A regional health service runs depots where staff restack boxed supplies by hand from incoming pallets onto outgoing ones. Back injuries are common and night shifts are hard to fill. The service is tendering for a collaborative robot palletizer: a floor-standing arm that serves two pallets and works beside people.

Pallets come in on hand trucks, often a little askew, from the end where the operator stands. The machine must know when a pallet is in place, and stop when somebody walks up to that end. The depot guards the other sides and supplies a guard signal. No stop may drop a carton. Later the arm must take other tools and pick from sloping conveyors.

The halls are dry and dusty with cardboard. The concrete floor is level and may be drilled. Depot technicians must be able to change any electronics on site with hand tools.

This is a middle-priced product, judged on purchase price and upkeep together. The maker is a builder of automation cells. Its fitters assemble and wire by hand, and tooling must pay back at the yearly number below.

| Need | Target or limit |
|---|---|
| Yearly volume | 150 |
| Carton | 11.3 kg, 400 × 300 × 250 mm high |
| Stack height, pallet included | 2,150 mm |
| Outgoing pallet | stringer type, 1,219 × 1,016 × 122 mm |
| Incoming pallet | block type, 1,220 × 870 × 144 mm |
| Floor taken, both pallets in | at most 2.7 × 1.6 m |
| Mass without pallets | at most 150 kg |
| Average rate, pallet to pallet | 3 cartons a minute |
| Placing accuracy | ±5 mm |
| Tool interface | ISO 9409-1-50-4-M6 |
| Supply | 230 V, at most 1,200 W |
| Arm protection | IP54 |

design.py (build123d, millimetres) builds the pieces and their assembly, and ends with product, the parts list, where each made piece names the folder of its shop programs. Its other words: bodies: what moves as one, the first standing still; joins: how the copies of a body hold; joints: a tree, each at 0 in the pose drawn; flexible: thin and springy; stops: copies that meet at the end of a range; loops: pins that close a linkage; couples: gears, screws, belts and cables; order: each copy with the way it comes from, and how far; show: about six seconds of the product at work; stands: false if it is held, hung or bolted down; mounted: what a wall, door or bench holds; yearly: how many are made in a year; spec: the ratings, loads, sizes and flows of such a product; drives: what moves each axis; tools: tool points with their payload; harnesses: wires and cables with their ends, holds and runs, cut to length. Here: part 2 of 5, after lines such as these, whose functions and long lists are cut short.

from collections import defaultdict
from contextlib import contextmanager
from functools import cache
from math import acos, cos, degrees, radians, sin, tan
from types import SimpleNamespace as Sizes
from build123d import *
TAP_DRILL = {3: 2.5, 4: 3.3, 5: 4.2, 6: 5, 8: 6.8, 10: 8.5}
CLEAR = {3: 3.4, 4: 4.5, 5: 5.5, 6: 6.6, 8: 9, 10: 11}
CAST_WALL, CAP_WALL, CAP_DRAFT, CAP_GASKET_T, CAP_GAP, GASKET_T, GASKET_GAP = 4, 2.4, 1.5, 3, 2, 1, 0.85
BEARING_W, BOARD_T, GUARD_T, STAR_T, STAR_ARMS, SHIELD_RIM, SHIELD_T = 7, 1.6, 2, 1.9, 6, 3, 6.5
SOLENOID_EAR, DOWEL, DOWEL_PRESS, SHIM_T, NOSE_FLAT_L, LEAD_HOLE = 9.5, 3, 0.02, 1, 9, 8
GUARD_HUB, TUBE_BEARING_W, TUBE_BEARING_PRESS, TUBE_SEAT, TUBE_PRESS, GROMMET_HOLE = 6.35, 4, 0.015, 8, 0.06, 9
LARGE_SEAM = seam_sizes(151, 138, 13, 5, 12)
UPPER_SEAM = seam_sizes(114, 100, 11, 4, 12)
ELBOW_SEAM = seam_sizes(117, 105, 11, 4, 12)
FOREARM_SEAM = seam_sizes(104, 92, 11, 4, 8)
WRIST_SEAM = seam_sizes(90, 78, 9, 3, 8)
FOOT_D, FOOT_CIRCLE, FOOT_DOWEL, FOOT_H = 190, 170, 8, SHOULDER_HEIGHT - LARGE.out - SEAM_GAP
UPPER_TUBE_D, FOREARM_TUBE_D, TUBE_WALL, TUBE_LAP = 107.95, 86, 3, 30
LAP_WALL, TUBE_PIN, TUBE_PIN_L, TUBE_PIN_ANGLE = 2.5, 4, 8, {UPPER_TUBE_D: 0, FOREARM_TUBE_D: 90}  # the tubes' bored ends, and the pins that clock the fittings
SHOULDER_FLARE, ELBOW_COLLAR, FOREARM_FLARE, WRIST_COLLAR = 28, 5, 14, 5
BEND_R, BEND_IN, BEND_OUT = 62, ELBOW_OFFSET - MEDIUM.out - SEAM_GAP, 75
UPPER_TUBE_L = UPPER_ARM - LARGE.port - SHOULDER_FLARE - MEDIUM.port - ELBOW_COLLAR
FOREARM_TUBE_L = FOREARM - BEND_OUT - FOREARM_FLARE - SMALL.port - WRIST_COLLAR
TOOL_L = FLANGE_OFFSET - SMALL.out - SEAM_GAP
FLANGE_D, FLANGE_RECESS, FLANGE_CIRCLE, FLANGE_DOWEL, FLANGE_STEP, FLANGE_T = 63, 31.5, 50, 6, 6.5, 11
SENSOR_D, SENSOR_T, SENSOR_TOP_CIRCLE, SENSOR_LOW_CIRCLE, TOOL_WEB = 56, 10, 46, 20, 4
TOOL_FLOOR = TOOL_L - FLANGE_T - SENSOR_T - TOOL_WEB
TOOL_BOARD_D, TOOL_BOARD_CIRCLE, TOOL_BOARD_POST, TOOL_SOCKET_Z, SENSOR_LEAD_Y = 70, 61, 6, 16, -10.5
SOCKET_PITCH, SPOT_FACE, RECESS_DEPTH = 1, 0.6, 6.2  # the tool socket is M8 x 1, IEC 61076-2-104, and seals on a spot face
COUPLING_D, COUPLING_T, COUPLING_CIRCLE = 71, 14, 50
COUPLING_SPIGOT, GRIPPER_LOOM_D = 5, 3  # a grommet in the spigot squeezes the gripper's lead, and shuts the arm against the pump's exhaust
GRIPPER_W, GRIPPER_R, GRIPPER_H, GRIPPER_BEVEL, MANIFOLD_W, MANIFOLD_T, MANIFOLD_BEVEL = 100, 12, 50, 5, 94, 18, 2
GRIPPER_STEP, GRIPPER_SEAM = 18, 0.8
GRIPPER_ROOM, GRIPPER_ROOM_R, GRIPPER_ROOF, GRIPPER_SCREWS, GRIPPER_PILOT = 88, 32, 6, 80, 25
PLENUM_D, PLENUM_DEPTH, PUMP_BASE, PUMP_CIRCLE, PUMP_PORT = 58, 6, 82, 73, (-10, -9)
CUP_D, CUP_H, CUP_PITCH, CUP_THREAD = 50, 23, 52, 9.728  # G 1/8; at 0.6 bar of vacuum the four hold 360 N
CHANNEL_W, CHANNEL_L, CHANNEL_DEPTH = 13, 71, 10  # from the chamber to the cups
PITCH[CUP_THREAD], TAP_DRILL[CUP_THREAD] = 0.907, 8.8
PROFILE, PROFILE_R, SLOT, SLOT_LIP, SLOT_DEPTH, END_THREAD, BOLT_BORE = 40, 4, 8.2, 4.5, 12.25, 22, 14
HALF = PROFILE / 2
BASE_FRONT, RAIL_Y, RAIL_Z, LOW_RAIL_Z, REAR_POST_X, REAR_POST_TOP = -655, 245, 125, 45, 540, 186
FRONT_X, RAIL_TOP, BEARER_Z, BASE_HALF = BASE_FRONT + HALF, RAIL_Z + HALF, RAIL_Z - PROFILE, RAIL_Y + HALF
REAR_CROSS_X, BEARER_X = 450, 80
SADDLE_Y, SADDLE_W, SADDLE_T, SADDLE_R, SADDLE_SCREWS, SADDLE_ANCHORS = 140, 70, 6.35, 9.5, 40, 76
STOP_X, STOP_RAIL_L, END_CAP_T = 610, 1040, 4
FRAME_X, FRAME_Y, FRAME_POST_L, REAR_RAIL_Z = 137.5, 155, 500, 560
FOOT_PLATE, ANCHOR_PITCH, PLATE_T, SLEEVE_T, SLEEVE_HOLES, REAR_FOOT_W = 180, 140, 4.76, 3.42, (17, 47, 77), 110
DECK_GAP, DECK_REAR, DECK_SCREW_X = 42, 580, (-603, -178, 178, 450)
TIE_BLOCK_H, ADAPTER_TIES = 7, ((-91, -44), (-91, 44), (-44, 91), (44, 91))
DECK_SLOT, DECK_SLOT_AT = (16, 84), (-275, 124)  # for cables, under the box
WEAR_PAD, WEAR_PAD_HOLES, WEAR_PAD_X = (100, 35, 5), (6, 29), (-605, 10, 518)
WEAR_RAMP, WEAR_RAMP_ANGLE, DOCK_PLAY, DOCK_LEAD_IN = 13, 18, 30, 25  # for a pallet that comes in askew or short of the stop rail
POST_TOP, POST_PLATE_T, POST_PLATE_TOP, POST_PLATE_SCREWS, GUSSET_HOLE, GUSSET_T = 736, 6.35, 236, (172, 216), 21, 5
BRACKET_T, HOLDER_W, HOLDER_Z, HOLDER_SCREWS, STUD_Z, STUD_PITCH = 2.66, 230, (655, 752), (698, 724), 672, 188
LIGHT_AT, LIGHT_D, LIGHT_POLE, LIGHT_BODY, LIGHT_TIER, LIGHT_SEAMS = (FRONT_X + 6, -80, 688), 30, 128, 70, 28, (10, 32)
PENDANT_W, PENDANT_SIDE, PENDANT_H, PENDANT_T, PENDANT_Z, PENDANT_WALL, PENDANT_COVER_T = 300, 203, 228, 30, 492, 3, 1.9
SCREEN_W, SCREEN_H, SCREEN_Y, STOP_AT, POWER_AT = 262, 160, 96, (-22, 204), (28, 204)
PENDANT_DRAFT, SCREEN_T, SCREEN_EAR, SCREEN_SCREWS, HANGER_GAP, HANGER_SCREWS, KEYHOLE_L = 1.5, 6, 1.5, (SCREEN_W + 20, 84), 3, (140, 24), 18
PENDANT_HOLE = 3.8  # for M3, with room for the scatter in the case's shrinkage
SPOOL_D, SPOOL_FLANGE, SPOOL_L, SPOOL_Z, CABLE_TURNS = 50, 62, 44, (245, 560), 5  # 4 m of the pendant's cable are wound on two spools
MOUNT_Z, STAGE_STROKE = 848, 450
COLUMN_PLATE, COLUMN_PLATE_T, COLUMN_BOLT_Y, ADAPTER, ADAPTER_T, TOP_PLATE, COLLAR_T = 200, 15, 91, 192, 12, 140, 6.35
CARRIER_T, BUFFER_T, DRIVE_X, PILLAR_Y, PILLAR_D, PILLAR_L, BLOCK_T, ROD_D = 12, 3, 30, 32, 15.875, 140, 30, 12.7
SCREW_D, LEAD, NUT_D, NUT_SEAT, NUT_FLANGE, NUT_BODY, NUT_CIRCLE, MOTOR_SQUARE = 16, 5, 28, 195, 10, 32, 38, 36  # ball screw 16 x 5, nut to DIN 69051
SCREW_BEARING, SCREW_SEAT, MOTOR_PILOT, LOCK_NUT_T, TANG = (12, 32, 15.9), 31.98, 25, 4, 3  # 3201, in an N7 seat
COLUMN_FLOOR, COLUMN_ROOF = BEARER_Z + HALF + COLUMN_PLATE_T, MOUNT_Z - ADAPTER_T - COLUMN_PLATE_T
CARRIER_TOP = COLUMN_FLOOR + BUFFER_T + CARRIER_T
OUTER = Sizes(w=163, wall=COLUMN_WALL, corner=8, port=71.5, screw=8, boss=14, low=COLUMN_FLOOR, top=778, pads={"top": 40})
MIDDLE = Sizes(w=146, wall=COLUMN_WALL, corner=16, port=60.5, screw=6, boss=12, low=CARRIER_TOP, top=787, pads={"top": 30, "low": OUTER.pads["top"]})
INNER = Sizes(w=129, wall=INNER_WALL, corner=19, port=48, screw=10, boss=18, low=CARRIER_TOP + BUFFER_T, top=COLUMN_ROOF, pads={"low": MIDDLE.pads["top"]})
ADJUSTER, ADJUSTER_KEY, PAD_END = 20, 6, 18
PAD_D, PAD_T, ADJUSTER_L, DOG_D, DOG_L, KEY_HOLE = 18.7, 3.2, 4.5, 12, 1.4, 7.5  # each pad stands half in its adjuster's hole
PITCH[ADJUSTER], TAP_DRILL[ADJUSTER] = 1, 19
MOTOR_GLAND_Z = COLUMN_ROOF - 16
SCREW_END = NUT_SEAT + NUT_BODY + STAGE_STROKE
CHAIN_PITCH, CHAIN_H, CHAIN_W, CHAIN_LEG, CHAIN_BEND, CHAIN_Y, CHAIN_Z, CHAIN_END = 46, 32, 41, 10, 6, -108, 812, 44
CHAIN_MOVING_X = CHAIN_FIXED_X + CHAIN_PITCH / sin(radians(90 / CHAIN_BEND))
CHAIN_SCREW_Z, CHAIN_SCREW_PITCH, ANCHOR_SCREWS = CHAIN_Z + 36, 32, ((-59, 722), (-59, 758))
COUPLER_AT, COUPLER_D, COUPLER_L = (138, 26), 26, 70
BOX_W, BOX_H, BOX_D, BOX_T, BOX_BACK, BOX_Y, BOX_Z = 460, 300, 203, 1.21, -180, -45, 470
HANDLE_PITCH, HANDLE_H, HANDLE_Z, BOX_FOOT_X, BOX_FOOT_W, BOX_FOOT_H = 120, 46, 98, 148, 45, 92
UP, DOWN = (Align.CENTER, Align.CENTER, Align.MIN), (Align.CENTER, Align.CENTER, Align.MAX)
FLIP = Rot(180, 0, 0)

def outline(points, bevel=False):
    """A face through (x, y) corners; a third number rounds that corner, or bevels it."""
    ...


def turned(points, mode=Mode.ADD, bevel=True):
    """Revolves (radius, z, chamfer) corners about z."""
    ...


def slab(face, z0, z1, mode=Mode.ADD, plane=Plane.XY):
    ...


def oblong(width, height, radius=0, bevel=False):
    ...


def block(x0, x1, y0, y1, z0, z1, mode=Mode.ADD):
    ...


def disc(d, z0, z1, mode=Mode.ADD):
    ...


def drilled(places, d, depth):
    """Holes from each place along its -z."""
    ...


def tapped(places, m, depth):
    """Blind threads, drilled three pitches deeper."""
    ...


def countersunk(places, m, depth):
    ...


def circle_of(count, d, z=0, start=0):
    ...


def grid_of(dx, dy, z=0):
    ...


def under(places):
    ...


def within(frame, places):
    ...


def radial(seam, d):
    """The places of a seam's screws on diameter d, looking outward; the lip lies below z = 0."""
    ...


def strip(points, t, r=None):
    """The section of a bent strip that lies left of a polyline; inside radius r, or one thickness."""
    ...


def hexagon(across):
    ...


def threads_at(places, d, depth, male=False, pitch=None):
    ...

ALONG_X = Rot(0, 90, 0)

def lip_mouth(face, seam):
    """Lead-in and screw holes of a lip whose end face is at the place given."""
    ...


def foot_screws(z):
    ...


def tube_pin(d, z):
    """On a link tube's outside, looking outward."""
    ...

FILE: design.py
def tube_fitting(seam, tube_d, flare):
    """A spigot below z = 0, a collar that flares to the tube, and a plug that is bonded into it."""
    plug, cup = tube_d / 2 - LAP_WALL - 0.06, seam.cup / 2
    bore, drop = min(plug - 4, cup), (seam.d - tube_d) / 2
    outside = [(seam.d / 2, 0.25 * flare), (seam.d / 2 - 0.25 * drop, 0.5 * flare), (tube_d / 2 + 0.2 * drop, 0.8 * flare)] if drop > 5 else [(seam.d / 2, flare - drop)]
    inside = [(bore, 0.35 * flare), (cup, -1)] if cup - bore > 1 else []
    with BuildPart() as fitting:
        turned([(cup if inside else bore, -seam.lip, 0.5), (seam.plug / 2, -seam.lip, 0.6), (seam.plug / 2, 0), (seam.d / 2, 0), *outside, (tube_d / 2, flare),
                (plug, flare), (plug, flare + TUBE_LAP, 1), (bore, flare + TUBE_LAP, 0.5), *inside])
        drilled(radial(seam, seam.spigot), seam.screw, (seam.spigot - seam.cup) / 2 + 2)
        drilled([tube_pin(tube_d, flare + TUBE_LAP / 2)], TUBE_PIN - DOWEL_PRESS, tube_d / 2)
    return fitting.part


def make_shoulder_fitting():
    return tube_fitting(LARGE_SEAM, UPPER_TUBE_D, SHOULDER_FLARE)


def make_elbow_fitting():
    return tube_fitting(UPPER_SEAM, UPPER_TUBE_D, ELBOW_COLLAR)


def make_forearm_fitting():
    return tube_fitting(FOREARM_SEAM, FOREARM_TUBE_D, FOREARM_FLARE)


def make_wrist_fitting():
    return tube_fitting(WRIST_SEAM, FOREARM_TUBE_D, WRIST_COLLAR)


def link_tube(d, length):
    bore, lap, depth = d / 2 - TUBE_WALL, d / 2 - LAP_WALL, TUBE_LAP + 1
    with BuildPart() as tube:
        turned([(lap, 0, 0.5), (d / 2, 0), (d / 2, length), (lap, length, 0.5), (lap, length - depth), (bore, length - depth - 1), (bore, depth + 1), (lap, depth)])
        drilled([tube_pin(d, z) for z in (TUBE_LAP / 2, length - TUBE_LAP / 2)], TUBE_PIN + 0.02, TUBE_WALL)
    return tube.part


def make_upper_arm_tube():
    return link_tube(UPPER_TUBE_D, UPPER_TUBE_L)


def make_forearm_tube():
    return link_tube(FOREARM_TUBE_D, FOREARM_TUBE_L)


BEND_ENDS = ((Pos(0, 0, BEND_IN), ELBOW_SEAM, BEND_IN - BEND_R), (Pos(BEND_OUT, 0, 0) * ALONG_X, FOREARM_SEAM, BEND_OUT - BEND_R))


def bend_body(wall=0, stock=0, past=0):
    """The elbow's quarter turn, narrowing from the joint (+z) to the forearm (+x); with a wall, its room."""
    with BuildPart() as body:
        for k in range(9):
            share = k / 8
            ease = share * share * (3 - 2 * share)
            with BuildSketch(Plane(Pos(BEND_R, 0, BEND_R) * Rot(0, -90 * share, 0) * Pos(-BEND_R, 0, 0))):
                Circle((ELBOW_SEAM.neck + (FOREARM_SEAM.neck - ELBOW_SEAM.neck) * ease) / 2 - (wall or -0.6))
        loft()
        for face, seam, straight in BEND_ENDS:
            with Locations(face):
                disc(seam.spigot - 2 * stock if wall else seam.neck, -straight, past)
    return body.part


def make_elbow_bend():
    outside, room = bend_body(), bend_body(CAST_WALL - 0.6, past=1)
    with BuildPart() as bend:
        add(outside)
        add(room, mode=Mode.SUBTRACT)
        for face, seam, _ in BEND_ENDS:
            lip_mouth(face, seam)
    return bend.part


# ================================================================ tool flange and gripper
TOOL_SOCKET = Rot(0, 0, 180) * Pos(WRIST_SEAM.d / 2 - SPOT_FACE, 0, -TOOL_SOCKET_Z) * ALONG_X


def make_tool_housing():
    s, end, web = WRIST_SEAM, FLANGE_STEP - TOOL_L, -TOOL_FLOOR - TOOL_WEB
    with BuildPart() as housing:
        turned([(s.spigot / 2, 0), (s.neck / 2, 0, 0.3), (s.neck / 2, -s.lip - 0.6), (s.d / 2, -s.lip - 0.6), (s.d / 2, end, 3), (36, end, 0.5), (36, web, 0.5), (13, web, 0.5), (13, -TOOL_FLOOR, 0.5),
                (s.spigot / 2, -TOOL_FLOOR, 0.5)])
        lip_mouth(Pos(), s)
        drilled(circle_of(6, SENSOR_TOP_CIRCLE, -TOOL_FLOOR, 30), CLEAR[4], TOOL_WEB)
        drilled(circle_of(3, TOOL_BOARD_CIRCLE, -TOOL_FLOOR), 3, TOOL_WEB)
        drilled([TOOL_SOCKET], 8, 7)
        drilled([TOOL_SOCKET * Pos(0, 0, 1)], 12, 1)
    return housing.part


SENSOR_THREADS = (*circle_of(6, SENSOR_TOP_CIRCLE, SENSOR_T, 30), *under(circle_of(6, SENSOR_LOW_CIRCLE)))


def make_force_sensor():
    with BuildPart() as sensor:
        turned([(5, 0), (17, 0), (17, 0.5), (SENSOR_D / 2, 0.5, 0.5), (SENSOR_D / 2, SENSOR_T, 0.5), (17.5, SENSOR_T), (17.5, SENSOR_T - 0.5), (5, SENSOR_T - 0.5)])
        drilled(SENSOR_THREADS, 4, 8)
    return sensor.part


def make_tool_flange():
    with BuildPart() as flange:
        turned([(FLANGE_RECESS / 2, 0, 0.5), (FLANGE_D / 2 - 0.01, 0, 0.5), (FLANGE_D / 2 - 0.01, FLANGE_STEP), (35.5, FLANGE_STEP, 0.3), (35.5, FLANGE_T, 0.5), (5, FLANGE_T, 0.3), (5, RECESS_DEPTH),
                (FLANGE_RECESS / 2, RECESS_DEPTH)])
        countersunk(under(circle_of(6, SENSOR_LOW_CIRCLE, RECESS_DEPTH)), 4, 5)  # the recess stays free for a tool's spigot
        drilled(circle_of(4, FLANGE_CIRCLE, FLANGE_T, 45), 6, FLANGE_T)
        drilled(circle_of(1, FLANGE_CIRCLE, FLANGE_T), FLANGE_DOWEL + 0.02, FLANGE_T)
    return flange.part


def make_tool_board():
    with BuildPart() as board:
        disc(TOOL_BOARD_D, 0, BOARD_T)
        drilled([Pos(0, SENSOR_LEAD_Y, BOARD_T)], 6, BOARD_T)
        drilled(circle_of(3, TOOL_BOARD_CIRCLE, BOARD_T), 3.2, BOARD_T)
    return board.part


def make_tool_socket():
    with BuildPart() as socket:
        turned([(0, -6), (4, -6), (4, 0), (5, 0), (5, 4, 0.4), (3.2, 4), (3.2, 1), (0, 1)])
    return socket.part


def coupling_screws(z):
    return circle_of(4, COUPLING_CIRCLE + 10, z, 20)


def make_gripper_coupling():
    """z = 0 lies on the gripper; spigots enter the gripper and the tool flange."""
    with BuildPart() as coupling:
        turned([(GROMMET_HOLE / 2, -3, 0.5), (GRIPPER_PILOT / 2 - 0.02, -3, 0.5), (GRIPPER_PILOT / 2 - 0.02, 0), (COUPLING_D / 2, 0, 1), (COUPLING_D / 2, COUPLING_T, 2), (FLANGE_RECESS / 2 - 0.02, COUPLING_T),
                (FLANGE_RECESS / 2 - 0.02, COUPLING_T + COUPLING_SPIGOT, 0.5), (GROMMET_HOLE / 2, COUPLING_T + COUPLING_SPIGOT, 0.5)])
        drilled(circle_of(4, FLANGE_CIRCLE, COUPLING_T, 45), CLEAR[6], COUPLING_T)
        drilled(under(circle_of(4, FLANGE_CIRCLE, 0, 45)), 11, 7)
        drilled(circle_of(1, FLANGE_CIRCLE, COUPLING_T), FLANGE_DOWEL - DOWEL_PRESS, COUPLING_T)
        drilled(coupling_screws(COUPLING_T), 5, COUPLING_T)
    return coupling.part


def manifold_outline():
    return oblong(MANIFOLD_W, MANIFOLD_W, GRIPPER_R - (GRIPPER_W - MANIFOLD_W) / 2)


def make_gripper_housing():
    """Open below, at z = 0, where it steps in to the manifold's width."""
    with BuildPart() as housing:
        slab(manifold_outline(), 0, GRIPPER_STEP)
        chamfer(housing.faces().sort_by(Axis.Z)[0].edges(), GRIPPER_SEAM)
        slab(oblong(GRIPPER_W, GRIPPER_W, GRIPPER_R), GRIPPER_STEP, GRIPPER_H)
        chamfer(housing.faces().sort_by(Axis.Z)[-1].edges(), GRIPPER_BEVEL)
        slab(oblong(GRIPPER_ROOM, GRIPPER_ROOM, GRIPPER_ROOM_R), 0, GRIPPER_H - GRIPPER_ROOF, Mode.SUBTRACT)
        Hole(GRIPPER_PILOT / 2)
        drilled(coupling_screws(GRIPPER_H), CLEAR[5], GRIPPER_ROOF)
        drilled(circle_of(2, 80, GRIPPER_H), 4.5, GRIPPER_ROOF)  # the pump's exhaust
        tapped(under(grid_of(GRIPPER_SCREWS, GRIPPER_SCREWS)), 4, 10)
    return housing.part


def vacuum_channels():
    return [Rot(0, 0, angle) * oblong(CHANNEL_L, CHANNEL_W, 6.2) for angle in (45, -45)]


def make_gripper_manifold():
    """The pump draws on a shallow chamber that opens into all four cups."""
    with BuildPart() as manifold:
        slab(manifold_outline(), 0, MANIFOLD_T)
        chamfer(manifold.faces().sort_by(Axis.Z)[-1].edges(), GRIPPER_SEAM)
        chamfer(manifold.faces().sort_by(Axis.Z)[0].edges(), MANIFOLD_BEVEL)
        drilled([Pos(0, 0, MANIFOLD_T)], PLENUM_D, PLENUM_DEPTH)
        for channel in vacuum_channels():
            slab(channel, MANIFOLD_T - CHANNEL_DEPTH, MANIFOLD_T, Mode.SUBTRACT)
        tapped(under(grid_of(CUP_PITCH, CUP_PITCH)), CUP_THREAD, 8.5)
        drilled(under(grid_of(GRIPPER_SCREWS, GRIPPER_SCREWS)), CLEAR[4], MANIFOLD_T)
        drilled(under(grid_of(GRIPPER_SCREWS, GRIPPER_SCREWS)), 8, 5)
        tapped(circle_of(4, PUMP_CIRCLE, MANIFOLD_T), 4, 9)
    return manifold.part


def make_pump_gasket():
    with BuildPart() as gasket:
        turned([(PLENUM_D / 2, 0), (PUMP_BASE / 2, 0), (PUMP_BASE / 2, GASKET_T), (PLENUM_D / 2, GASKET_T)])
        drilled(circle_of(4, PUMP_CIRCLE, GASKET_T), CLEAR[4], GASKET_T)
    return gasket.part


def make_vacuum_pump():
    with BuildPart() as pump:
        disc(PUMP_BASE, 0, 4)
        block(-26, 4, -24, 6, 4, 30)  # diaphragm head
        with Locations(Pos(4, -9, 17) * ALONG_X):  # motor
            Cylinder(11, 24, align=UP)
        block(-20, 20, 12, 26, 4, 18)  # release valve, vacuum switch and driver
        drilled([Pos(*PUMP_PORT) * FLIP], 5, 12)
        drilled(circle_of(4, PUMP_CIRCLE, 4), CLEAR[4], 4)
    return pump.part


def make_suction_cup():
    r = CUP_D / 2
    with BuildPart() as cup:
        turned([(3.5, -6), (10, -6), (10, -12), (r - 7, -15), (r, 1 - CUP_H), (r, -CUP_H), (r - 1.5, -CUP_H), (r - 8, 4 - CUP_H), (3.5, 4 - CUP_H),
                (3.5, -12), (5.5, -12), (5.5, -10), (3.5, -10)])
    return cup.part


def make_cup_nipple():
    with BuildPart() as nipple:
        slab(hexagon(14), -6, 0)
        disc(CUP_THREAD, 0, 7)
        disc(7, -10, -6)
        disc(11, -12, -10)  # the cup buttons over this head
        Hole(2)
    return nipple.part


CUP = "flat vacuum cup 50, 90 N at 0.6 bar, on a G1/8 nipple with sealing ring and dust sieve"


# ================================================================ lift column
def section_outline(s, grow=0):
    return oblong(s.w + 2 * grow, s.w + 2 * grow, s.corner + 0.6 * grow, bevel=True)


def ports(s, z):
    return grid_of(2 * s.port, 2 * s.port, z)


def pad_level(s, end):
    return s.low + PAD_END if end == "low" else s.top - PAD_END


def on_the_walls(s, aside, z, depth=0):
    """Two places on each wall of a section, looking outward; z from its lower end."""
    return [Rot(0, 0, a) * Pos(side * aside, depth - s.w / 2, z) * Rot(90, 0, 0) for a in range(0, 360, 90) for side in (-1, 1)]


def pad_places(s, end, depth=0):
    return on_the_walls(s, s.pads[end], pad_level(s, end) - s.low, depth)


def adjuster_threads(s):
    return threads_at([p for end in s.pads for p in pad_places(s, end)], ADJUSTER, s.wall)


def key_holes(s):
    """A key reaches the middle section's lower adjusters with the column down, and the inner section's with the column up."""
    guided, rise = (MIDDLE, 0) if s is OUTER else (INNER, STAGE_STROKE)
    return on_the_walls(s, guided.pads["low"], pad_level(guided, "low") + rise - s.low)


COLUMN_GLAND = Pos(INNER.w / 2, 0, MOTOR_GLAND_Z) * ALONG_X


def column_profile(s):
    with BuildSketch() as profile:
        add(section_outline(s))
        fillet(profile.vertices(), 4)
        add(section_outline(s, -s.wall), mode=Mode.SUBTRACT)
        with Locations(*ports(s, 0)):
            Circle(s.boss / 2)
            Circle(TAP_DRILL[s.screw] / 2, mode=Mode.SUBTRACT)
        with PolarLocations(s.w / 2, 4):  # two fine grooves on each face
            with Locations((0, -17), (0, 17)):
                Rectangle(2, 3, mode=Mode.SUBTRACT)
    return profile.sketch


def column_section(s):
    profile, length = column_profile(s), s.top - s.low
    with BuildPart() as section:
        extrude(profile, length, dir=(0, 0, 1))
        drilled(ports(s, length) + under(ports(s, 0)), s.screw, 3 * s.screw + 4)
        drilled([p for end in s.pads for p in pad_places(s, end)], ADJUSTER, s.wall)
        if s is not INNER:
            drilled(key_holes(s), KEY_HOLE, s.wall)
        if s is OUTER:
            drilled([Pos(-s.w / 2, y, z - s.low) * Rot(0, -90, 0) for y, z in ANCHOR_SCREWS], 5, s.wall)
        if s is INNER:
            drilled([Pos(0, 0, -s.low) * COLUMN_GLAND], 16, s.wall)
    return section.part


def make_outer_section():
    return column_section(OUTER)


def make_middle_section():
    return column_section(MIDDLE)


def make_inner_section():
    return column_section(INNER)


def make_slide_pad():
    """Its back lies on z = 0. It is pressed on the adjuster's dog, so that it stays until the next section shuts it in."""
    seat = DOG_D / 2 - 0.045
    with BuildPart() as pad:
        turned([(seat, 0, 0.3), (PAD_D / 2, 0), (PAD_D / 2 - 0.05, PAD_T, 0.5), (KEY_HOLE / 2 + 0.6, PAD_T), (KEY_HOLE / 2, DOG_L + 0.1), (seat, DOG_L + 0.1)])
    return pad.part


def make_pad_adjuster():
    """A hollow screw, M20 x 1, that a key turns from either end; z = 0 bears on the pad."""
    with BuildPart() as adjuster:
        turned([(0, -ADJUSTER_L), (ADJUSTER / 2, -ADJUSTER_L, 0.5), (ADJUSTER / 2, 0, 0.5), (DOG_D / 2, 0), (DOG_D / 2, DOG_L, 0.2), (0, DOG_L)])
        slab(hexagon(ADJUSTER_KEY + 0.1), -ADJUSTER_L, DOG_L, Mode.SUBTRACT)
    return adjuster.part


def section_collar(s, guided):
    with BuildPart() as collar:
        slab(section_outline(s), 0, COLLAR_T)
        slab(section_outline(guided, 0.8), 0, COLLAR_T, Mode.SUBTRACT)
        fillet(collar.edges().filter_by(Axis.Z), 3)
        drilled(ports(s, COLLAR_T), CLEAR[s.screw], COLLAR_T)
    return collar.part


def make_outer_collar():
    return section_collar(OUTER, MIDDLE)


def make_middle_collar():
    return section_collar(MIDDLE, INNER)


def pillar_places(x, z):
    return within(Pos(x, 0, 0), grid_of(0, 2 * PILLAR_Y, z))


def rod_places(z):
    return within(Pos(DRIVE_X, 0, 0), grid_of(40, 44, z))


def adapter_screws(z):
    return circle_of(4, 106, z)


def make_column_bottom_plate():
    with BuildPart() as plate:
        slab(oblong(COLUMN_PLATE, COLUMN_PLATE, 8), 0, COLUMN_PLATE_T)
        countersunk(under(ports(OUTER, 0) + pillar_places(-DRIVE_X, 0)), 8, COLUMN_PLATE_T)
        drilled(grid_of(2 * BEARER_X, 2 * COLUMN_BOLT_Y, COLUMN_PLATE_T), CLEAR[8], COLUMN_PLATE_T)
        drilled([Pos(-DRIVE_X, 0, COLUMN_PLATE_T)], 20, COLUMN_PLATE_T)  # the lower motor's cable
    return plate.part


def make_column_top_plate():
    with BuildPart() as plate:
        slab(oblong(TOP_PLATE, TOP_PLATE, 20, bevel=True), 0, COLUMN_PLATE_T)
        countersunk(ports(INNER, COLUMN_PLATE_T), 10, COLUMN_PLATE_T)
        countersunk(pillar_places(DRIVE_X, COLUMN_PLATE_T), 8, COLUMN_PLATE_T)
        drilled(adapter_screws(COLUMN_PLATE_T), 10, COLUMN_PLATE_T)
    return plate.part


def chain_arm_screws(z):
    return within(Pos(82, 0, 0), grid_of(0, 56, z))


def make_arm_adapter():
    with BuildPart() as plate:
        slab(oblong(ADAPTER, ADAPTER, 50, bevel=True), 0, ADAPTER_T)
        countersunk(adapter_screws(ADAPTER_T), 10, ADAPTER_T)
        drilled(foot_screws(ADAPTER_T), 8, ADAPTER_T)
        drilled(circle_of(2, FOOT_CIRCLE, ADAPTER_T), FOOT_DOWEL - DOWEL_PRESS, ADAPTER_T)
        drilled(chain_arm_screws(ADAPTER_T), 6, ADAPTER_T)
        drilled([Pos(*p, ADAPTER_T) for p in ADAPTER_TIES], 4.5, ADAPTER_T)
    return plate.part


def make_carrier_plate():
    """Under the middle section; it rises past the lower drive."""
    with BuildPart() as plate:
        slab(section_outline(MIDDLE), 0, CARRIER_T)
        slab(Pos(-DRIVE_X, 0) * oblong(56, 90, 8), 0, CARRIER_T, Mode.SUBTRACT)
        drilled(under(ports(MIDDLE, 0)), CLEAR[6], CARRIER_T)
        drilled(under(ports(MIDDLE, 0)), 10.5, 6.5)
        countersunk(under(rod_places(0)), 6, CARRIER_T)
    return plate.part


def nut_seat(x):
    drilled([Pos(x, 0, CARRIER_T)], NUT_D + 0.2, CARRIER_T)
    drilled(within(Pos(x, 0, 0), circle_of(4, NUT_CIRCLE, CARRIER_T, 45)), 5, CARRIER_T)


def make_lower_nut_plate():
    with BuildPart() as plate:
        slab(oblong(114, 80, 20), 0, CARRIER_T)
        nut_seat(-DRIVE_X)
        drilled([Pos(DRIVE_X, 0, CARRIER_T)], 32, CARRIER_T)
        drilled(rod_places(CARRIER_T), CLEAR[6], CARRIER_T)
        drilled(pillar_places(DRIVE_X, CARRIER_T), CLEAR[8], CARRIER_T)
    return plate.part


def make_upper_nut_plate():
    with BuildPart() as plate:
        slab(oblong(52, 80, 20), 0, CARRIER_T)
        nut_seat(0)
        drilled(pillar_places(0, CARRIER_T), CLEAR[8], CARRIER_T)
    return plate.part


def pillar_thread(m):
    return 2 * m + 4


def pillar(d, length, m):
    with BuildPart() as rod:
        turned([(0, 0), (d / 2, 0, 0.5), (d / 2, length, 0.5), (0, length)])
        tapped([FLIP, Pos(0, 0, length)], m, pillar_thread(m))
    return rod.part


def make_drive_pillar():
    return pillar(PILLAR_D, PILLAR_L, 8)


def make_push_rod():
    return pillar(PILLAR_D, COLUMN_ROOF - COLUMN_FLOOR - 2 * (NUT_SEAT + CARRIER_T), 8)


def make_tie_rod():
    return pillar(ROD_D, COLUMN_FLOOR + NUT_SEAT - CARRIER_TOP, 6)


def keeper_screws(z):
    return circle_of(4, SCREW_BEARING[1] + 7.6, z, 45)


def make_bearing_block():
    """Takes the screw's thrust in a double-row angular contact bearing; the gear motor hangs under it."""
    with BuildPart() as seat:
        slab(oblong(50, 82, 20), 0, BLOCK_T)
        r, floor = SCREW_SEAT / 2, BLOCK_T - SCREW_BEARING[2]
        turned([(0, 0), (MOTOR_PILOT / 2, 0), (MOTOR_PILOT / 2, floor), (r, floor), (r, BLOCK_T - 0.4), (r + 0.4, BLOCK_T), (0, BLOCK_T)], Mode.SUBTRACT)
        drilled(pillar_places(0, BLOCK_T), CLEAR[8], BLOCK_T)
        tapped(under(grid_of(MOTOR_SQUARE, MOTOR_SQUARE)), 4, 9)
        tapped(keeper_screws(BLOCK_T), 5, 9)
    return seat.part


def make_lift_motor():
    """From the flange down: gearbox, motor, brake, encoder."""
    pilot = MOTOR_PILOT / 2 - 0.02
    with BuildPart() as motor:
        turned([(0, -128), (19, -128, 2), (19, -112), (21, -112, 1), (21, -93), (20, -92), (21, -91), (21, -34), (20, -33), (21, -32), (21, 0), (pilot, 0), (pilot, 2), (0, 2)])
        slab(oblong(45, 45, 4), -4, 0)
        drilled(grid_of(MOTOR_SQUARE, MOTOR_SQUARE), CLEAR[4], 4)
        turned([(0, -20.1), (7.05, -20.1), (7.05, -13.9), (5.03, -13.9), (5.03, 2), (0, 2)], Mode.SUBTRACT)
    return motor.part


def make_lift_motor_shaft():
    with BuildPart() as shaft:
        turned([(0, -20), (7, -20), (7, -14), (5, -14), (5, 9, 0.5), (0, 9)])
        for side in (-1, 1):  # a tang that drives the slot in the screw's end
            block(-6, 6, side * TANG / 2, side * 6, 2.5, 9, Mode.SUBTRACT)
    return shaft.part


LIFT_MOTOR = "planetary gear motor 42, 24 V 4.5 A, 480 rpm, 1.4 N m, with spring-applied holding brake 24 V 6 W, 3 N m at the output, and absolute multi-turn encoder, RS-485"
SCREW_SHOULDER = PILLAR_L + BLOCK_T
SCREW_LOCK = SCREW_SHOULDER - SCREW_BEARING[2]


def make_ball_screw():
    """z = 0 is the plate that its drive stands on."""
    r = SCREW_BEARING[0] / 2
    with BuildPart() as screw:
        turned([(0, PILLAR_L + 3), (r, PILLAR_L + 3, 0.5), (r, SCREW_LOCK + 2), (r + 0.005, SCREW_LOCK + 3), (r + 0.005, SCREW_SHOULDER), (SCREW_D / 2, SCREW_SHOULDER), (SCREW_D / 2, SCREW_END, 1), (0, SCREW_END)])
        block(-8, 8, -TANG / 2 - 0.03, TANG / 2 + 0.03, PILLAR_L, PILLAR_L + 9.5, Mode.SUBTRACT)
        drilled([Pos(0, 0, SCREW_END)], 8, 18)
    return screw.part


def make_ball_nut():
    with BuildPart() as nut:
        turned([(SCREW_D / 2 + 0.03, -NUT_FLANGE), (24, -NUT_FLANGE, 0.5), (24, 0), (NUT_D / 2, 0), (NUT_D / 2, NUT_BODY, 0.5), (SCREW_D / 2 + 0.03, NUT_BODY)])
        block(-24, 24, -20, 20, -NUT_FLANGE, NUT_BODY, Mode.INTERSECT)
        drilled(circle_of(4, NUT_CIRCLE, 0, 45), CLEAR[5], NUT_FLANGE)
    return nut.part


def make_shaft_lock_nut():
    with BuildPart() as nut:
        turned([(SCREW_BEARING[0] / 2, -LOCK_NUT_T), (11, -LOCK_NUT_T), (11, -1.4), (8.5, 0), (SCREW_BEARING[0] / 2, 0)])
        with PolarLocations(11, 4):
            Box(4, 3, 2 * LOCK_NUT_T, mode=Mode.SUBTRACT)
    return nut.part


BALL_SCREW = "ball screw 16 x 5, rolled, 7.6 kN dynamic, ends machined, with flanged steel nut and wipers"
THRUST_BEARING = "double-row angular contact ball bearing 3201, 12 x 32 x 15.9, sealed"


def make_rubber_buffer():
    with BuildPart() as buffer:
        turned([(0, -BUFFER_T), (5, -BUFFER_T, 0.8), (5, 0), (0, 0)])
    return buffer.part


def chain_piece(start, end, eyes=None, pins=None):
    """A closed frame from start to end along x, with outer cheeks round the eyes and inner cheeks round the pins."""
    r, w = CHAIN_H / 2, CHAIN_W / 2
    with BuildPart() as link:
        block(start, end, -w, w, -r, r)
        block(start, end, 8 - w, w - 8, 3.5 - r, r - 3.5, Mode.SUBTRACT)
        for x, root, near, far in ((eyes, start, w - 3.8, w), (pins, end, w - 8, w - 4)):
            if x is not None:
                tip = x + (r if x > root else -r)
                for y0, y1 in ((near, far), (-far, -near)):
                    slab(outline([(root, -r), (tip, -r, r), (tip, r, r), (root, r)]), y0, y1, plane=Plane.XZ)
        if eyes is not None:
            drilled([Pos(eyes, w, 0) * Rot(-90, 0, 0)], 12.2, CHAIN_W)
        if pins is not None:
            with Locations(*[Pos(pins, side * (w - 2.2), 0) * Rot(90, 0, 0) for side in (-1, 1)]):
                Cylinder(6, 3.8)
    return link.part


def chain_inserts(way):
    return [Pos(way * (CHAIN_SCREW_Z - CHAIN_Z), side * CHAIN_SCREW_PITCH / 2, CHAIN_H / 2) for side in (-1, 1)]


def chain_end(way):
    piece = chain_piece(18, CHAIN_END, eyes=0) if way > 0 else chain_piece(-CHAIN_END, -18, pins=0)
    with BuildPart() as end:
        add(piece)
        block(way * (CHAIN_END - 8), way * CHAIN_END, -1.5, 1.5, 1 - CHAIN_H / 2, CHAIN_H / 2 - 1)  # the cables are tied to this bar
        drilled(chain_inserts(way), 4, CHAIN_H)
    return end.part


CHAIN_SCREWS = [(CHAIN_Y + side * CHAIN_SCREW_PITCH / 2, CHAIN_SCREW_Z) for side in (-1, 1)]


def make_chain_anchor():
    """A flat plate on the column's front, clear of the pad adjuster; its x and y are the cell's y and z."""
    out, near, edge = CHAIN_Y - CHAIN_W / 2 - 3, CHAIN_Y + CHAIN_W / 2 + 2, -OUTER.pads["top"] - ADJUSTER / 2 - 1
    with BuildPart() as plate:
        slab(outline([(-78, 710, 4), (edge, 710, 4), (edge, 806, 10), (near, 838, 6), (near, CHAIN_SCREW_Z + 8, 3), (out, CHAIN_SCREW_Z + 8, 4), (out, CHAIN_Z + 14, 4), (near - 6, CHAIN_Z + 14, 6),
                      (-78, CHAIN_Z, 10)]), 0, BRACKET_T)
        drilled([Pos(*p, BRACKET_T) for p in ANCHOR_SCREWS], CLEAR[5], BRACKET_T)
        drilled([Pos(*p, BRACKET_T) for p in CHAIN_SCREWS], CLEAR[4], BRACKET_T)
    return plate.part


def coupler_screws(z):
    return within(Pos(*COUPLER_AT), grid_of(40, 0, z))


def make_chain_arm():
    """Screwed under the adapter, at z = 0; carries the chain's moving end and the arm's coupler."""
    face, out, near, level = CHAIN_MOVING_X + CHAIN_H / 2, CHAIN_Y - CHAIN_W / 2 - 3, CHAIN_Y + CHAIN_W / 2 + 3, MOUNT_Z - ADAPTER_T
    root, (cx, cy) = face + 2 * PLATE_T + 3, COUPLER_AT
    with BuildPart() as arm:
        slab(outline([(root, out), (root + 22, out, 4), (root + 22, -20, 20), (cx + 27, cy - 14, 6), (cx + 27, 40, 4), (73, 40, 4), (73, -40, 4), (root, -66, 6)]), -PLATE_T, 0)
        slab(strip([(root, 0), (face + PLATE_T, 0), (face + PLATE_T, CHAIN_SCREW_Z - level + 12)], PLATE_T), -near, -out, plane=Plane.XZ)
        drilled(chain_arm_screws(0), CLEAR[6], PLATE_T)
        drilled(coupler_screws(0), 4, PLATE_T)
        drilled([Pos(face + PLATE_T, y, z - level) * ALONG_X for y, z in CHAIN_SCREWS], CLEAR[4], PLATE_T)
    return arm.part


def make_arm_coupler():
    half, r = COUPLER_L / 2, COUPLER_D / 2
    with BuildPart() as coupler:
        block(-25, 25, -7, 7, 0, 4)
        with Locations(Pos(0, 0, r + 2) * Rot(90, 0, 0)):
            Cylinder(r, half)
            Cylinder(r - 3, 2 * half)
        drilled(grid_of(40, 0, 4), CLEAR[4], 4)
    return coupler.part

# ================================================================ base, frame and post
@cache
def profile_section(cells=1):
    """40 x 40, or 40 x 80 with its long side along y."""
    centres = [(0, (k - (cells - 1) / 2) * PROFILE) for k in range(cells)]
    half = [(HALF + 1, SLOT / 2), (HALF - SLOT_LIP, SLOT / 2), (HALF - SLOT_LIP, 10.5), (HALF - 7, 10.5), (HALF - SLOT_DEPTH, 5.25)]
    groove = outline(half + [(x, -y) for x, y in half[::-1]])
    with BuildSketch() as section:
        RectangleRounded(PROFILE, cells * PROFILE, PROFILE_R)
        with Locations(*[Pos(*c) * Rot(0, 0, a) for c in centres for a in (0, 180)], Pos(*centres[-1]) * Rot(0, 0, 90), Pos(*centres[0]) * Rot(0, 0, -90)):
            add(groove, mode=Mode.SUBTRACT)
        with Locations(*centres):
            Circle(TAP_DRILL[8] / 2, mode=Mode.SUBTRACT)
        with GridLocations(PROFILE - 10, cells * PROFILE - 10, 2, 2):
            Rectangle(4.6, 4.6, mode=Mode.SUBTRACT)
        if cells > 1:
            Rectangle(PROFILE - 2 * SLOT_LIP, 13, mode=Mode.SUBTRACT)
    return section.sketch


def bolt_place(z, side, depth=0):
    """On a profile's face, side degrees round from +x, looking outward."""
    return Rot(0, 0, side) * Pos(HALF - depth, 0, z) * ALONG_X


def bar_sizes(length, ends=2, bolts=(), cells=1):
    """ends: how many are tapped M8, the far one first; bolts: (z, side) of counterbored cross holes."""
    return Sizes(length=length, ends=ends, bolts=bolts, cells=cells)


RAIL_START, CROSS_HALF = FRONT_X + HALF, RAIL_Y - HALF
BARS = {
    "Side rail": bar_sizes(REAR_POST_X - HALF - RAIL_START, 2, [(x - RAIL_START, 0) for x in (-FRAME_X, FRAME_X, REAR_CROSS_X)]),
    "Lower rail": bar_sizes(REAR_POST_X - HALF - RAIL_START),
    "Crossmember": bar_sizes(2 * CROSS_HALF, 2, [(CROSS_HALF - FRAME_Y, 0), (CROSS_HALF + FRAME_Y, 0), (CROSS_HALF, 90)]),
    "Centre rail": bar_sizes(-FRAME_X - HALF - RAIL_START),
    "Column bearer": bar_sizes(2 * BASE_HALF, 0, [(HALF, 0), (2 * BASE_HALF - HALF, 0)]),
    "Front leg": bar_sizes(RAIL_Z - HALF - PLATE_T, 1, [(LOW_RAIL_Z - PLATE_T, 180)]),
    "Rear post": bar_sizes(REAR_POST_TOP - PLATE_T, 0, [(LOW_RAIL_Z - PLATE_T, 0), (RAIL_Z - PLATE_T, 0), (BEARER_Z - PLATE_T, 180)]),
    "Stop stub": bar_sizes(STOP_X - REAR_POST_X - HALF),
    "Stop rail": bar_sizes(STOP_RAIL_L, 0, [(STOP_RAIL_L / 2 - RAIL_Y, 0), (STOP_RAIL_L / 2 + RAIL_Y, 0)]),
    "Frame post": bar_sizes(FRAME_POST_L),
    "Frame side rail": bar_sizes(2 * (FRAME_X - HALF)),
    "Frame cross rail": bar_sizes(2 * (FRAME_Y - HALF)),
    "Pendant post": bar_sizes(POST_TOP - RAIL_TOP, 0, cells=2),
}


def profile_bar(name):
    b = BARS[name]
    section = profile_section(b.cells)
    with BuildPart() as bar:
        extrude(section, b.length, dir=(0, 0, 1))
        if b.ends:
            drilled([Pos(0, 0, b.length), FLIP][:b.ends], 8, END_THREAD)
        if b.bolts:
            drilled([bolt_place(*bolt) for bolt in b.bolts], BOLT_BORE, SLOT_DEPTH + 0.5)
            drilled([bolt_place(*bolt) for bolt in b.bolts], CLEAR[8], PROFILE)
        if b.cells > 1:
            drilled([bolt_place(GUSSET_HOLE, 0)], CLEAR[8], PROFILE)
    return bar.part


def make_side_rail():
    return profile_bar("Side rail")


def make_lower_rail():
    return profile_bar("Lower rail")


def make_crossmember():
    return profile_bar("Crossmember")


def make_centre_rail():
    return profile_bar("Centre rail")


def make_column_bearer():
    return profile_bar("Column bearer")


def make_front_leg():
    return profile_bar("Front leg")


def make_rear_post():
    return profile_bar("Rear post")


def make_stop_stub():
    return profile_bar("Stop stub")


def make_stop_rail():
    return profile_bar("Stop rail")


def make_frame_post():
    return profile_bar("Frame post")


def make_frame_side_rail():
    return profile_bar("Frame side rail")


def make_frame_cross_rail():
    return profile_bar("Frame cross rail")


def make_pendant_post():
    return profile_bar("Pendant post")


def end_cap(cells):
    with BuildPart() as cap:
        slab(oblong(PROFILE, cells * PROFILE, PROFILE_R), 0, END_CAP_T)
        chamfer(cap.faces().sort_by(Axis.Z)[-1].edges(), 1.2)
        with Locations(*grid_of(0, (cells - 1) * PROFILE)):
            disc(TAP_DRILL[8] + 0.02, -10, 0)
    return cap.part


CUBE_SCREWS = [turn * Pos(0, 0, 6 - HALF) for turn in (Rot(0, 0, 0), Rot(0, -90, 0), Rot(90, 0, 0))]  # into the profiles at -z, +x and +y


def make_corner_cube():
    with BuildPart() as cube:
        Box(PROFILE, PROFILE, PROFILE)
        for seat, d in zip(CUBE_SCREWS, (18, 17, 16)):
            drilled([seat * Pos(0, 0, PROFILE - 6)], d, PROFILE - 6)
        drilled(CUBE_SCREWS, CLEAR[8], 6)
    return cube.part


GUSSET_FEET = (Pos(GUSSET_HOLE, 0, 0), Pos(0, 0, GUSSET_HOLE) * Rot(0, 90, 180))


def make_gusset():
    with BuildPart() as gusset:
        slab(outline([(0, 0), (PROFILE, 0), (PROFILE, GUSSET_T + 1), (GUSSET_T + 1, PROFILE), (0, PROFILE)]), -19, 19, plane=Plane.XZ)
        block(GUSSET_T, PROFILE, -15, 15, GUSSET_T, PROFILE, Mode.SUBTRACT)
        drilled(under(GUSSET_FEET), CLEAR[8], GUSSET_T)
    return gusset.part


def slot_nut(m):
    """z = 0 is the profile's face; the groove runs along x."""
    half = [(3.9, 1.2), (3.9, 0), (6.75, 0), (6.75, -4), (4.35, -6.4)]
    with BuildPart() as nut:
        slab(Pos(0, -SLOT_LIP) * outline(half + [(-y, z) for y, z in half[::-1]]), -8, 14, plane=Plane.YZ)
        with Locations((11, 0, -SLOT_LIP - 5.95)):  # the sprung ball
            Sphere(1.75)
        Hole(m / 2)
    return nut.part


def make_tie_block():
    """Its foot snaps into a groove that runs along x; a cable tie passes under its roof either way."""
    with BuildPart() as mount:
        slab(oblong(12, 12, 1), 0, TIE_BLOCK_H)
        for size in ((12, 6), (6, 12)):
            slab(oblong(*size), 2, TIE_BLOCK_H - 1.8, Mode.SUBTRACT)
        for side in (-1, 1):
            barb = [(2.9, 0), (SLOT / 2 - 0.02, 0), (SLOT / 2 - 0.02, -SLOT_LIP - 0.03), (SLOT / 2 + 0.35, -SLOT_LIP - 0.03), (3.5, -7), (2.9, -7)]
            slab(outline([(side * y, z) for y, z in barb]), -5, 5, plane=Plane.YZ)
    return mount.part


def make_front_foot_plate():
    """The leg stands in its middle. The corner toward the pallet is cut away on a slope, so that the pallet slides in and lies flat"""
    h, x, y = FOOT_PLATE / 2, -STOP_X - FRONT_X - DOCK_PLAY, HALF + WEAR_PAD[2] - 0.5
    with BuildPart() as plate:
        slab(outline([(-h, -h, 6), (h, -h, 6), (h, y, 3), (x, y, 3), (x - DOCK_LEAD_IN, h, 6), (-h, h, 6)]), 0, PLATE_T)
        drilled(grid_of(ANCHOR_PITCH, ANCHOR_PITCH, PLATE_T)[:3], 13, PLATE_T)
    return plate.part


def saddle_screws(end):
    """On a column bearer's outer face, looking outward."""
    return [Pos(end * (BEARER_X + HALF), side * SADDLE_SCREWS / 2, BEARER_Z) * Rot(0, 90 * end, 0) for side in (-1, 1)]


def make_column_saddle():
    """Takes the column's weight and moment from both bearers straight into the floor. Its slots are tightened once the base is level"""
    x, top = BEARER_X + HALF + SADDLE_T, BEARER_Z + HALF - 2
    with BuildPart() as saddle:
        slab(strip([(-x, top), (-x, 0), (x, 0), (x, top)], SADDLE_T, SADDLE_R), -SADDLE_W / 2, SADDLE_W / 2, plane=Plane.XZ)
        with BuildSketch(Plane.YZ):
            with Locations(*within(Pos(0, BEARER_Z), grid_of(SADDLE_SCREWS, 0))):
                SlotCenterToCenter(10, CLEAR[8], rotation=90)
        extrude(amount=x, both=True, mode=Mode.SUBTRACT)
        drilled(grid_of(SADDLE_ANCHORS, 0, SADDLE_T), 13, SADDLE_T)
    return saddle.part


def make_rear_foot_plate():
    y = HALF + WEAR_PAD[2] - 0.5
    with BuildPart() as plate:
        slab(Pos(0, y - REAR_FOOT_W / 2) * oblong(FOOT_PLATE - 50, REAR_FOOT_W, 6), 0, PLATE_T)
        drilled(within(Pos(0, y - REAR_FOOT_W + 20), grid_of(ANCHOR_PITCH - 50, 0, PLATE_T)), 13, PLATE_T)
    return plate.part


SLEEVE_PLAY = 0.5


def foot_sleeve(holes):
    """A channel round the leg, open toward +x; the leg is levelled in it and drawn to one side by slot nuts."""
    h, web = HALF + SLEEVE_PLAY / 2 + 0.02, -HALF - 0.02
    with BuildPart() as sleeve:
        slab(strip([(HALF - 2, -h), (web, -h), (web, h), (HALF - 2, h)], SLEEVE_T), 0, holes[-1] + 11 + 6 * (len(holes) - 2))
        drilled([bolt_place(z, side, -SLEEVE_T - 1) for z in holes for side in (90, 180, 270)], CLEAR[6], SLEEVE_T + 2)
    return sleeve.part


def make_front_foot_sleeve():
    return foot_sleeve(SLEEVE_HOLES)


def make_rear_foot_sleeve():
    return foot_sleeve(SLEEVE_HOLES[:2])


FRONT_DECK_SCREWS = [(DECK_SCREW_X[0], RAIL_Y), (DECK_SCREW_X[1], RAIL_Y), (FRONT_X, 67)]
REAR_DECK_SCREWS = [(x, side * RAIL_Y) for x in DECK_SCREW_X[2:] for side in (-1, 1)]


def make_front_deck():
    """Its inner rear corner has a tongue that lies on the crossmember."""
    end, y = -FRAME_X - HALF - 1, DECK_GAP / 2
    with BuildPart() as deck:
        slab(outline([(BASE_FRONT, PROFILE + 2, 2), (RAIL_START + 2, PROFILE + 2, 2), (RAIL_START + 2, y, 2), (end + 14, y, 2), (end + 14, 70, 2), (end, 70, 2), (end, BASE_HALF, 2),
                      (BASE_FRONT, BASE_HALF, 2)]), 0, PLATE_T)
        drilled([Pos(*p, PLATE_T) for p in FRONT_DECK_SCREWS], CLEAR[8], PLATE_T)
        slab(Pos(*DECK_SLOT_AT) * oblong(*DECK_SLOT, 7), 0, PLATE_T, Mode.SUBTRACT)
    return deck.part


def make_rear_deck():
    notch, y = REAR_POST_X - HALF - PROFILE - 2, CROSS_HALF - 2
    half = [(FRAME_X + HALF + 1, BASE_HALF, 2), (notch, BASE_HALF, 2), (notch, y, 2), (DECK_REAR, y, 2)]
    with BuildPart() as deck:
        slab(outline(half + [(a, -b, r) for a, b, r in half[::-1]]), 0, PLATE_T)
        drilled([Pos(*p, PLATE_T) for p in REAR_DECK_SCREWS], CLEAR[8], PLATE_T)
    return deck.part


def make_wear_pad():
    with BuildPart() as pad:
        slab(oblong(*WEAR_PAD[:2], 3), 0, WEAR_PAD[2])
        for turn in (0, 180):
            split(bisect_by=Plane(Rot(0, 0, turn) * Pos(WEAR_PAD[0] / 2 - WEAR_RAMP, 0, WEAR_PAD[2]) * Rot(0, WEAR_RAMP_ANGLE, 0)), keep=Keep.BOTTOM)
        countersunk([Pos(x, 0, WEAR_PAD[2]) for x in WEAR_PAD_HOLES], 6, WEAR_PAD[2])
    return pad.part


RADAR_SCREWS = grid_of(62, 0)


def make_post_plate():
    """Ties the post to the front crossmember; y = 0 is the crossmember's groove."""
    top = POST_PLATE_TOP - RAIL_Z
    with BuildPart() as plate:
        slab(Pos(0, (top - HALF) / 2) * oblong(2 * PROFILE, top + HALF, 3), 0, POST_PLATE_T)
        countersunk(grid_of(PROFILE, 0, POST_PLATE_T), 6, POST_PLATE_T)
        drilled([Pos(x, z - RAIL_Z, POST_PLATE_T) for x in (-HALF, HALF) for z in POST_PLATE_SCREWS], CLEAR[6], POST_PLATE_T)
        drilled([Pos(0, HALF + GUSSET_HOLE, POST_PLATE_T)], 8, POST_PLATE_T)
        drilled(within(Pos(0, 0, POST_PLATE_T), RADAR_SCREWS), 4, POST_PLATE_T)
    return plate.part


def make_radar_sensor():
    with BuildPart() as radar:
        slab(outline([(-37, 0), (37, 0), (37, 24), (24, 38), (-24, 38), (-37, 24)]), -19, 19, plane=Plane.XZ)
        slab(oblong(42, 30, 2), 37, 38, Mode.SUBTRACT)  # the antenna's window
        drilled(under(RADAR_SCREWS), CLEAR[4], 10)
        drilled(within(Pos(0, 0, 38), RADAR_SCREWS), 8, 28)
    return radar.part


def make_pallet_sensor():
    """Hangs from its screw along -x, with a lens to either side at the pallet's height."""
    with BuildPart() as sensor:
        slab(Pos(-24, 0) * oblong(72, 30, 3), 0, 15)
        with Locations(Pos(-51, 0, 7.5) * Rot(90, 0, 0)):
            Cylinder(5, 34)
        drilled([Pos(0, 0, 15)], CLEAR[6], 15)
    return sensor.part


def make_pendant_holder():
    """Its y is the height above the floor. Two lugs behind the pendant carry studs like the box door's."""
    (low, top), w, lug = HOLDER_Z, HOLDER_W / 2, STUD_PITCH / 2 + 12
    half = [(lug, low, 6), (lug, STUD_Z + 12, 6), (w - 24, STUD_Z + 12, 6), (w - 24, top - 44, 6), (w, top - 26, 6), (w, top, 6)]
    with BuildPart() as plate:
        with BuildSketch():
            add(outline(half + [(-x, y, r) for x, y, r in half[::-1]]))
            with Locations(*within(Pos(0, STUD_Z), grid_of(STUD_PITCH, 0))):
                Circle(CLEAR[5] / 2, mode=Mode.SUBTRACT)
            with Locations(*[(x, z) for x in (-HALF, HALF) for z in HOLDER_SCREWS]):
                SlotCenterToCenter(12, CLEAR[6], rotation=90, mode=Mode.SUBTRACT)
            with Locations((12 - w, top - 13), (w - 12, top - 13)):
                Circle(CLEAR[6] / 2, mode=Mode.SUBTRACT)
        extrude(amount=BRACKET_T)
    return plate.part


def make_cable_spool():
    with BuildPart() as spool:
        turned([(0, 0), (SPOOL_D / 2, 0, 0.5), (SPOOL_D / 2, SPOOL_L - 4), (SPOOL_FLANGE / 2, SPOOL_L - 3, 0.5), (SPOOL_FLANGE / 2, SPOOL_L, 1), (0, SPOOL_L)])
        Hole(CLEAR[6] / 2)
    return spool.part


STUD_D, STUD_NECK, STUD_BASE, STUD_GROOVE, STUD_L = 18, 10, 6, 3.5, 12


def make_hanger_stud():
    with BuildPart() as stud:
        r, neck, head = STUD_D / 2, STUD_NECK / 2, STUD_BASE + STUD_GROOVE
        turned([(2.5, 0), (r, 0, 0.4), (r, STUD_BASE), (neck, STUD_BASE), (neck, head), (r, head), (r, STUD_L, 1), (2.5, STUD_L)])
    return stud.part


def light_screws(z):
    return circle_of(3, 32, z, 30)


def make_light_bracket():
    """The light stands at the origin; the leg goes down the post's side, at +y."""
    leg = -PROFILE - LIGHT_AT[1]
    with BuildPart() as bracket:
        slab(strip([(leg, -62), (leg, 0), (-24, 0)], PLATE_T), -22, 22, plane=Plane.YZ)
        drilled(light_screws(0), 4, PLATE_T)
        drilled([Pos()], 14, PLATE_T)
        drilled([Pos(FRONT_X - LIGHT_AT[0], leg, z) * Rot(-90, 0, 0) for z in (-22, -50)], CLEAR[6], PLATE_T)
    return bracket.part


def make_light_pole():
    with BuildPart() as pole:
        turned([(0, 0), (21, 0), (21, 4, 1), (11, 4), (9, 16), (9, LIGHT_POLE - 8), (LIGHT_D / 2, LIGHT_POLE), (LIGHT_D / 2, LIGHT_POLE + LIGHT_BODY, 1), (0, LIGHT_POLE + LIGHT_BODY)])
        for seam in LIGHT_SEAMS:
            turned([(LIGHT_D / 2 - 1, LIGHT_POLE + seam), (LIGHT_D / 2, LIGHT_POLE + seam - 1), (LIGHT_D / 2, LIGHT_POLE + seam + 1)], Mode.SUBTRACT)
        drilled(light_screws(4), CLEAR[4], 4)
    return pole.part


def light_drum(height, count=1):
    with BuildPart() as drum:
        for z in range(0, count * height, height):
            turned([(0, z), (LIGHT_D / 2, z, 1.5), (LIGHT_D / 2, z + height, 1.5), (0, z + height)])
    return drum.part


STACK_LIGHT = "LED stack light 30, three tiers, 24 V 3 W, on a pole"


# ================================================================ pendant: its back at z = 0, its lower edge at y = 0
PENDANT_BOSSES = [(x, y) for x in (7 - PENDANT_W / 2, PENDANT_W / 2 - 7) for y in (20, SCREEN_Y, PENDANT_SIDE - 20)]
PENDANT_ROOM = PENDANT_T - PENDANT_WALL
SCREEN_BOSSES = within(Pos(0, SCREEN_Y), grid_of(*SCREEN_SCREWS, PENDANT_ROOM - SCREEN_T))
PENDANT_GLAND = Rot(-PENDANT_DRAFT, 0, 0) * Pos(100, 0, 12.5) * Rot(90, 0, 0)  # in the lower edge


def pendant_outline(inset):
    w, side = PENDANT_W / 2 - inset, PENDANT_SIDE - inset
    half = [(w, inset, 14 - inset), (w, side, 14 - inset), (PENDANT_W / 2 - 26, side, 30), (58, PENDANT_H - inset, 180)]
    return outline(half + [(-x, y, r) for x, y, r in half[::-1]])


def pendant_room():
    with BuildPart() as room:
        extrude(pendant_outline(PENDANT_WALL), PENDANT_ROOM, taper=PENDANT_DRAFT)
        fillet(room.faces().sort_by(Axis.Z)[-1].edges(), PENDANT_WALL / 2)
    return room.part


def pendant_shell():
    """As it leaves the mould."""
    room, lean = pendant_room(), tan(radians(PENDANT_DRAFT))
    with BuildPart() as shell:
        extrude(pendant_outline(0), PENDANT_T, taper=PENDANT_DRAFT)
        chamfer(shell.faces().sort_by(Axis.Z)[-1].edges(), 2)
        add(room, mode=Mode.SUBTRACT)
        for bosses, height in (([Pos(*p) for p in PENDANT_BOSSES], PENDANT_ROOM), (SCREEN_BOSSES, SCREEN_T)):
            with Locations(*bosses):
                Cone(4.4, 4.4 + height * lean, height, align=UP)
                Cone(1.9, 1.9 - 0.4 * height * lean, height, align=UP, mode=Mode.SUBTRACT)
            drilled(under(bosses), 4, SCREEN_T)
        slab(Pos(0, SCREEN_Y) * oblong(SCREEN_W, SCREEN_H, 3), PENDANT_ROOM, PENDANT_T, Mode.SUBTRACT)
        drilled([Pos(*STOP_AT, PENDANT_T)], 16.3, PENDANT_WALL)
        drilled([Pos(*POWER_AT, PENDANT_T)], 12.3, PENDANT_WALL)
    return shell.part


def make_pendant_case():
    shell = pendant_shell()
    with BuildPart() as case:
        add(shell)
        drilled([PENDANT_GLAND], 16.5, PENDANT_WALL + 1)
    return case.part


def make_pendant_gasket():
    with BuildPart() as gasket:
        with BuildSketch():
            add(pendant_outline(0.5))
            add(pendant_outline(5), mode=Mode.SUBTRACT)
            with Locations(*PENDANT_BOSSES):
                Circle(5)
                Circle(PENDANT_HOLE / 2, mode=Mode.SUBTRACT)
        extrude(amount=GASKET_T)
    return gasket.part


def hanger_screws(z):
    return within(Pos(0, STUD_Z - PENDANT_Z - KEYHOLE_L / 2), grid_of(*HANGER_SCREWS, z))


def make_pendant_cover():
    with BuildPart() as cover:
        slab(pendant_outline(0.5), 0, PENDANT_COVER_T)
        drilled([Pos(*p, PENDANT_COVER_T) for p in PENDANT_BOSSES], PENDANT_HOLE, PENDANT_COVER_T)
        drilled(hanger_screws(PENDANT_COVER_T), CLEAR[4], PENDANT_COVER_T)
    return cover.part


def make_pendant_hanger():
    """Stands off the pendant's back; its keyholes drop over the studs of the holder or of the box door"""
    stud, play = STUD_Z - PENDANT_Z, 0.4
    with BuildPart() as hanger:
        with BuildSketch():
            add(Pos(0, stud - KEYHOLE_L / 2 - 2) * oblong(STUD_PITCH + 36, KEYHOLE_L + 32, 6))
            with Locations(*within(Pos(0, stud - KEYHOLE_L / 2 - play + 0.02), grid_of(STUD_PITCH, 0))):
                SlotCenterToCenter(KEYHOLE_L, STUD_NECK + 2 * play, rotation=90, mode=Mode.SUBTRACT)
                with Locations((0, -KEYHOLE_L / 2)):
                    Circle(STUD_D / 2 + 1.5, mode=Mode.SUBTRACT)
        extrude(amount=BRACKET_T)
        drilled(hanger_screws(BRACKET_T), 4, BRACKET_T)
    return hanger.part


def make_touch_screen():
    with BuildPart() as screen:
        slab(oblong(SCREEN_W + 8, SCREEN_H + 14, 1), -SCREEN_T, 0)
        block(-110, 0, -40, 40, -16, -SCREEN_T)
        for ears in grid_of(0, SCREEN_SCREWS[1]):
            slab(ears * oblong(SCREEN_SCREWS[0] + 8, 12, 2), -SCREEN_T - SCREEN_EAR, -SCREEN_T)
        drilled(grid_of(*SCREEN_SCREWS, -SCREEN_T), PENDANT_HOLE, SCREEN_EAR)
    return screen.part


def panel_button(thread_d, head_d, head_h, collar_d, depth):
    with BuildPart() as button:
        turned([(0, -depth), (thread_d / 2 - 1, -depth), (thread_d / 2 - 1, -9), (thread_d / 2, -9), (thread_d / 2, 0), (collar_d / 2, 0), (collar_d / 2, 0.45 * head_h),
                (head_d / 2, 0.45 * head_h), (head_d / 2, head_h, 0.2 * head_h), (0, head_h)])
    return button.part


def panel_nut(d):
    with BuildPart() as nut:
        slab(hexagon(d + 3), 0, 4)
        Hole(d / 2)
    return nut.part


def cable_gland(cable):
    with BuildPart() as gland:
        slab(hexagon(19), 0, 5)
        turned([(0, -8), (8, -8), (8, 5), (9, 5), (9, 20, 3), (0, 20)])
        Hole(cable / 2)
    return gland.part


def make_blind_plug():
    with BuildPart() as plug:
        turned([(0, -8), (8, -8), (8, 0), (10, 0), (10, 3, 1), (0, 3)])
        block(-6, 6, -1, 1, 1, 3, Mode.SUBTRACT)
    return plug.part


# ================================================================ control box: its back at z = 0, x to the right, y up
def folded_pan(width, height, depth):
    """A sheet with four edges folded up; the corners are relieved, and meet edge to edge."""
    t = BOX_T
    with BuildPart() as pan:
        for plane, a, b in ((Plane.XZ, width / 2, height / 2), (Plane.YZ, height / 2, width / 2)):
            slab(strip([(-a, depth), (-a, 0), (a, 0), (a, depth)], t), 3 * t - b, b - 3 * t, plane=plane)
            for x in (t / 2 - a, a - t / 2):
                slab(Pos(x, (depth + 3 * t) / 2) * oblong(t, depth - 3 * t), t + 0.2 - b, b - t - 0.2, plane=plane)
    return pan.part


def on_side(side, y, z):
    """On the outside of a side wall, looking outward, with y up."""
    return Pos(side * BOX_W / 2, y, z) * Rot(0, 90 * side, 0)


def on_floor(x, z):
    return Pos(x, -BOX_H / 2, z) * Rot(90, 0, 0)


HANDLE = Pos(0, BOX_H / 2, HANDLE_Z) * Rot(-90, 0, 0)
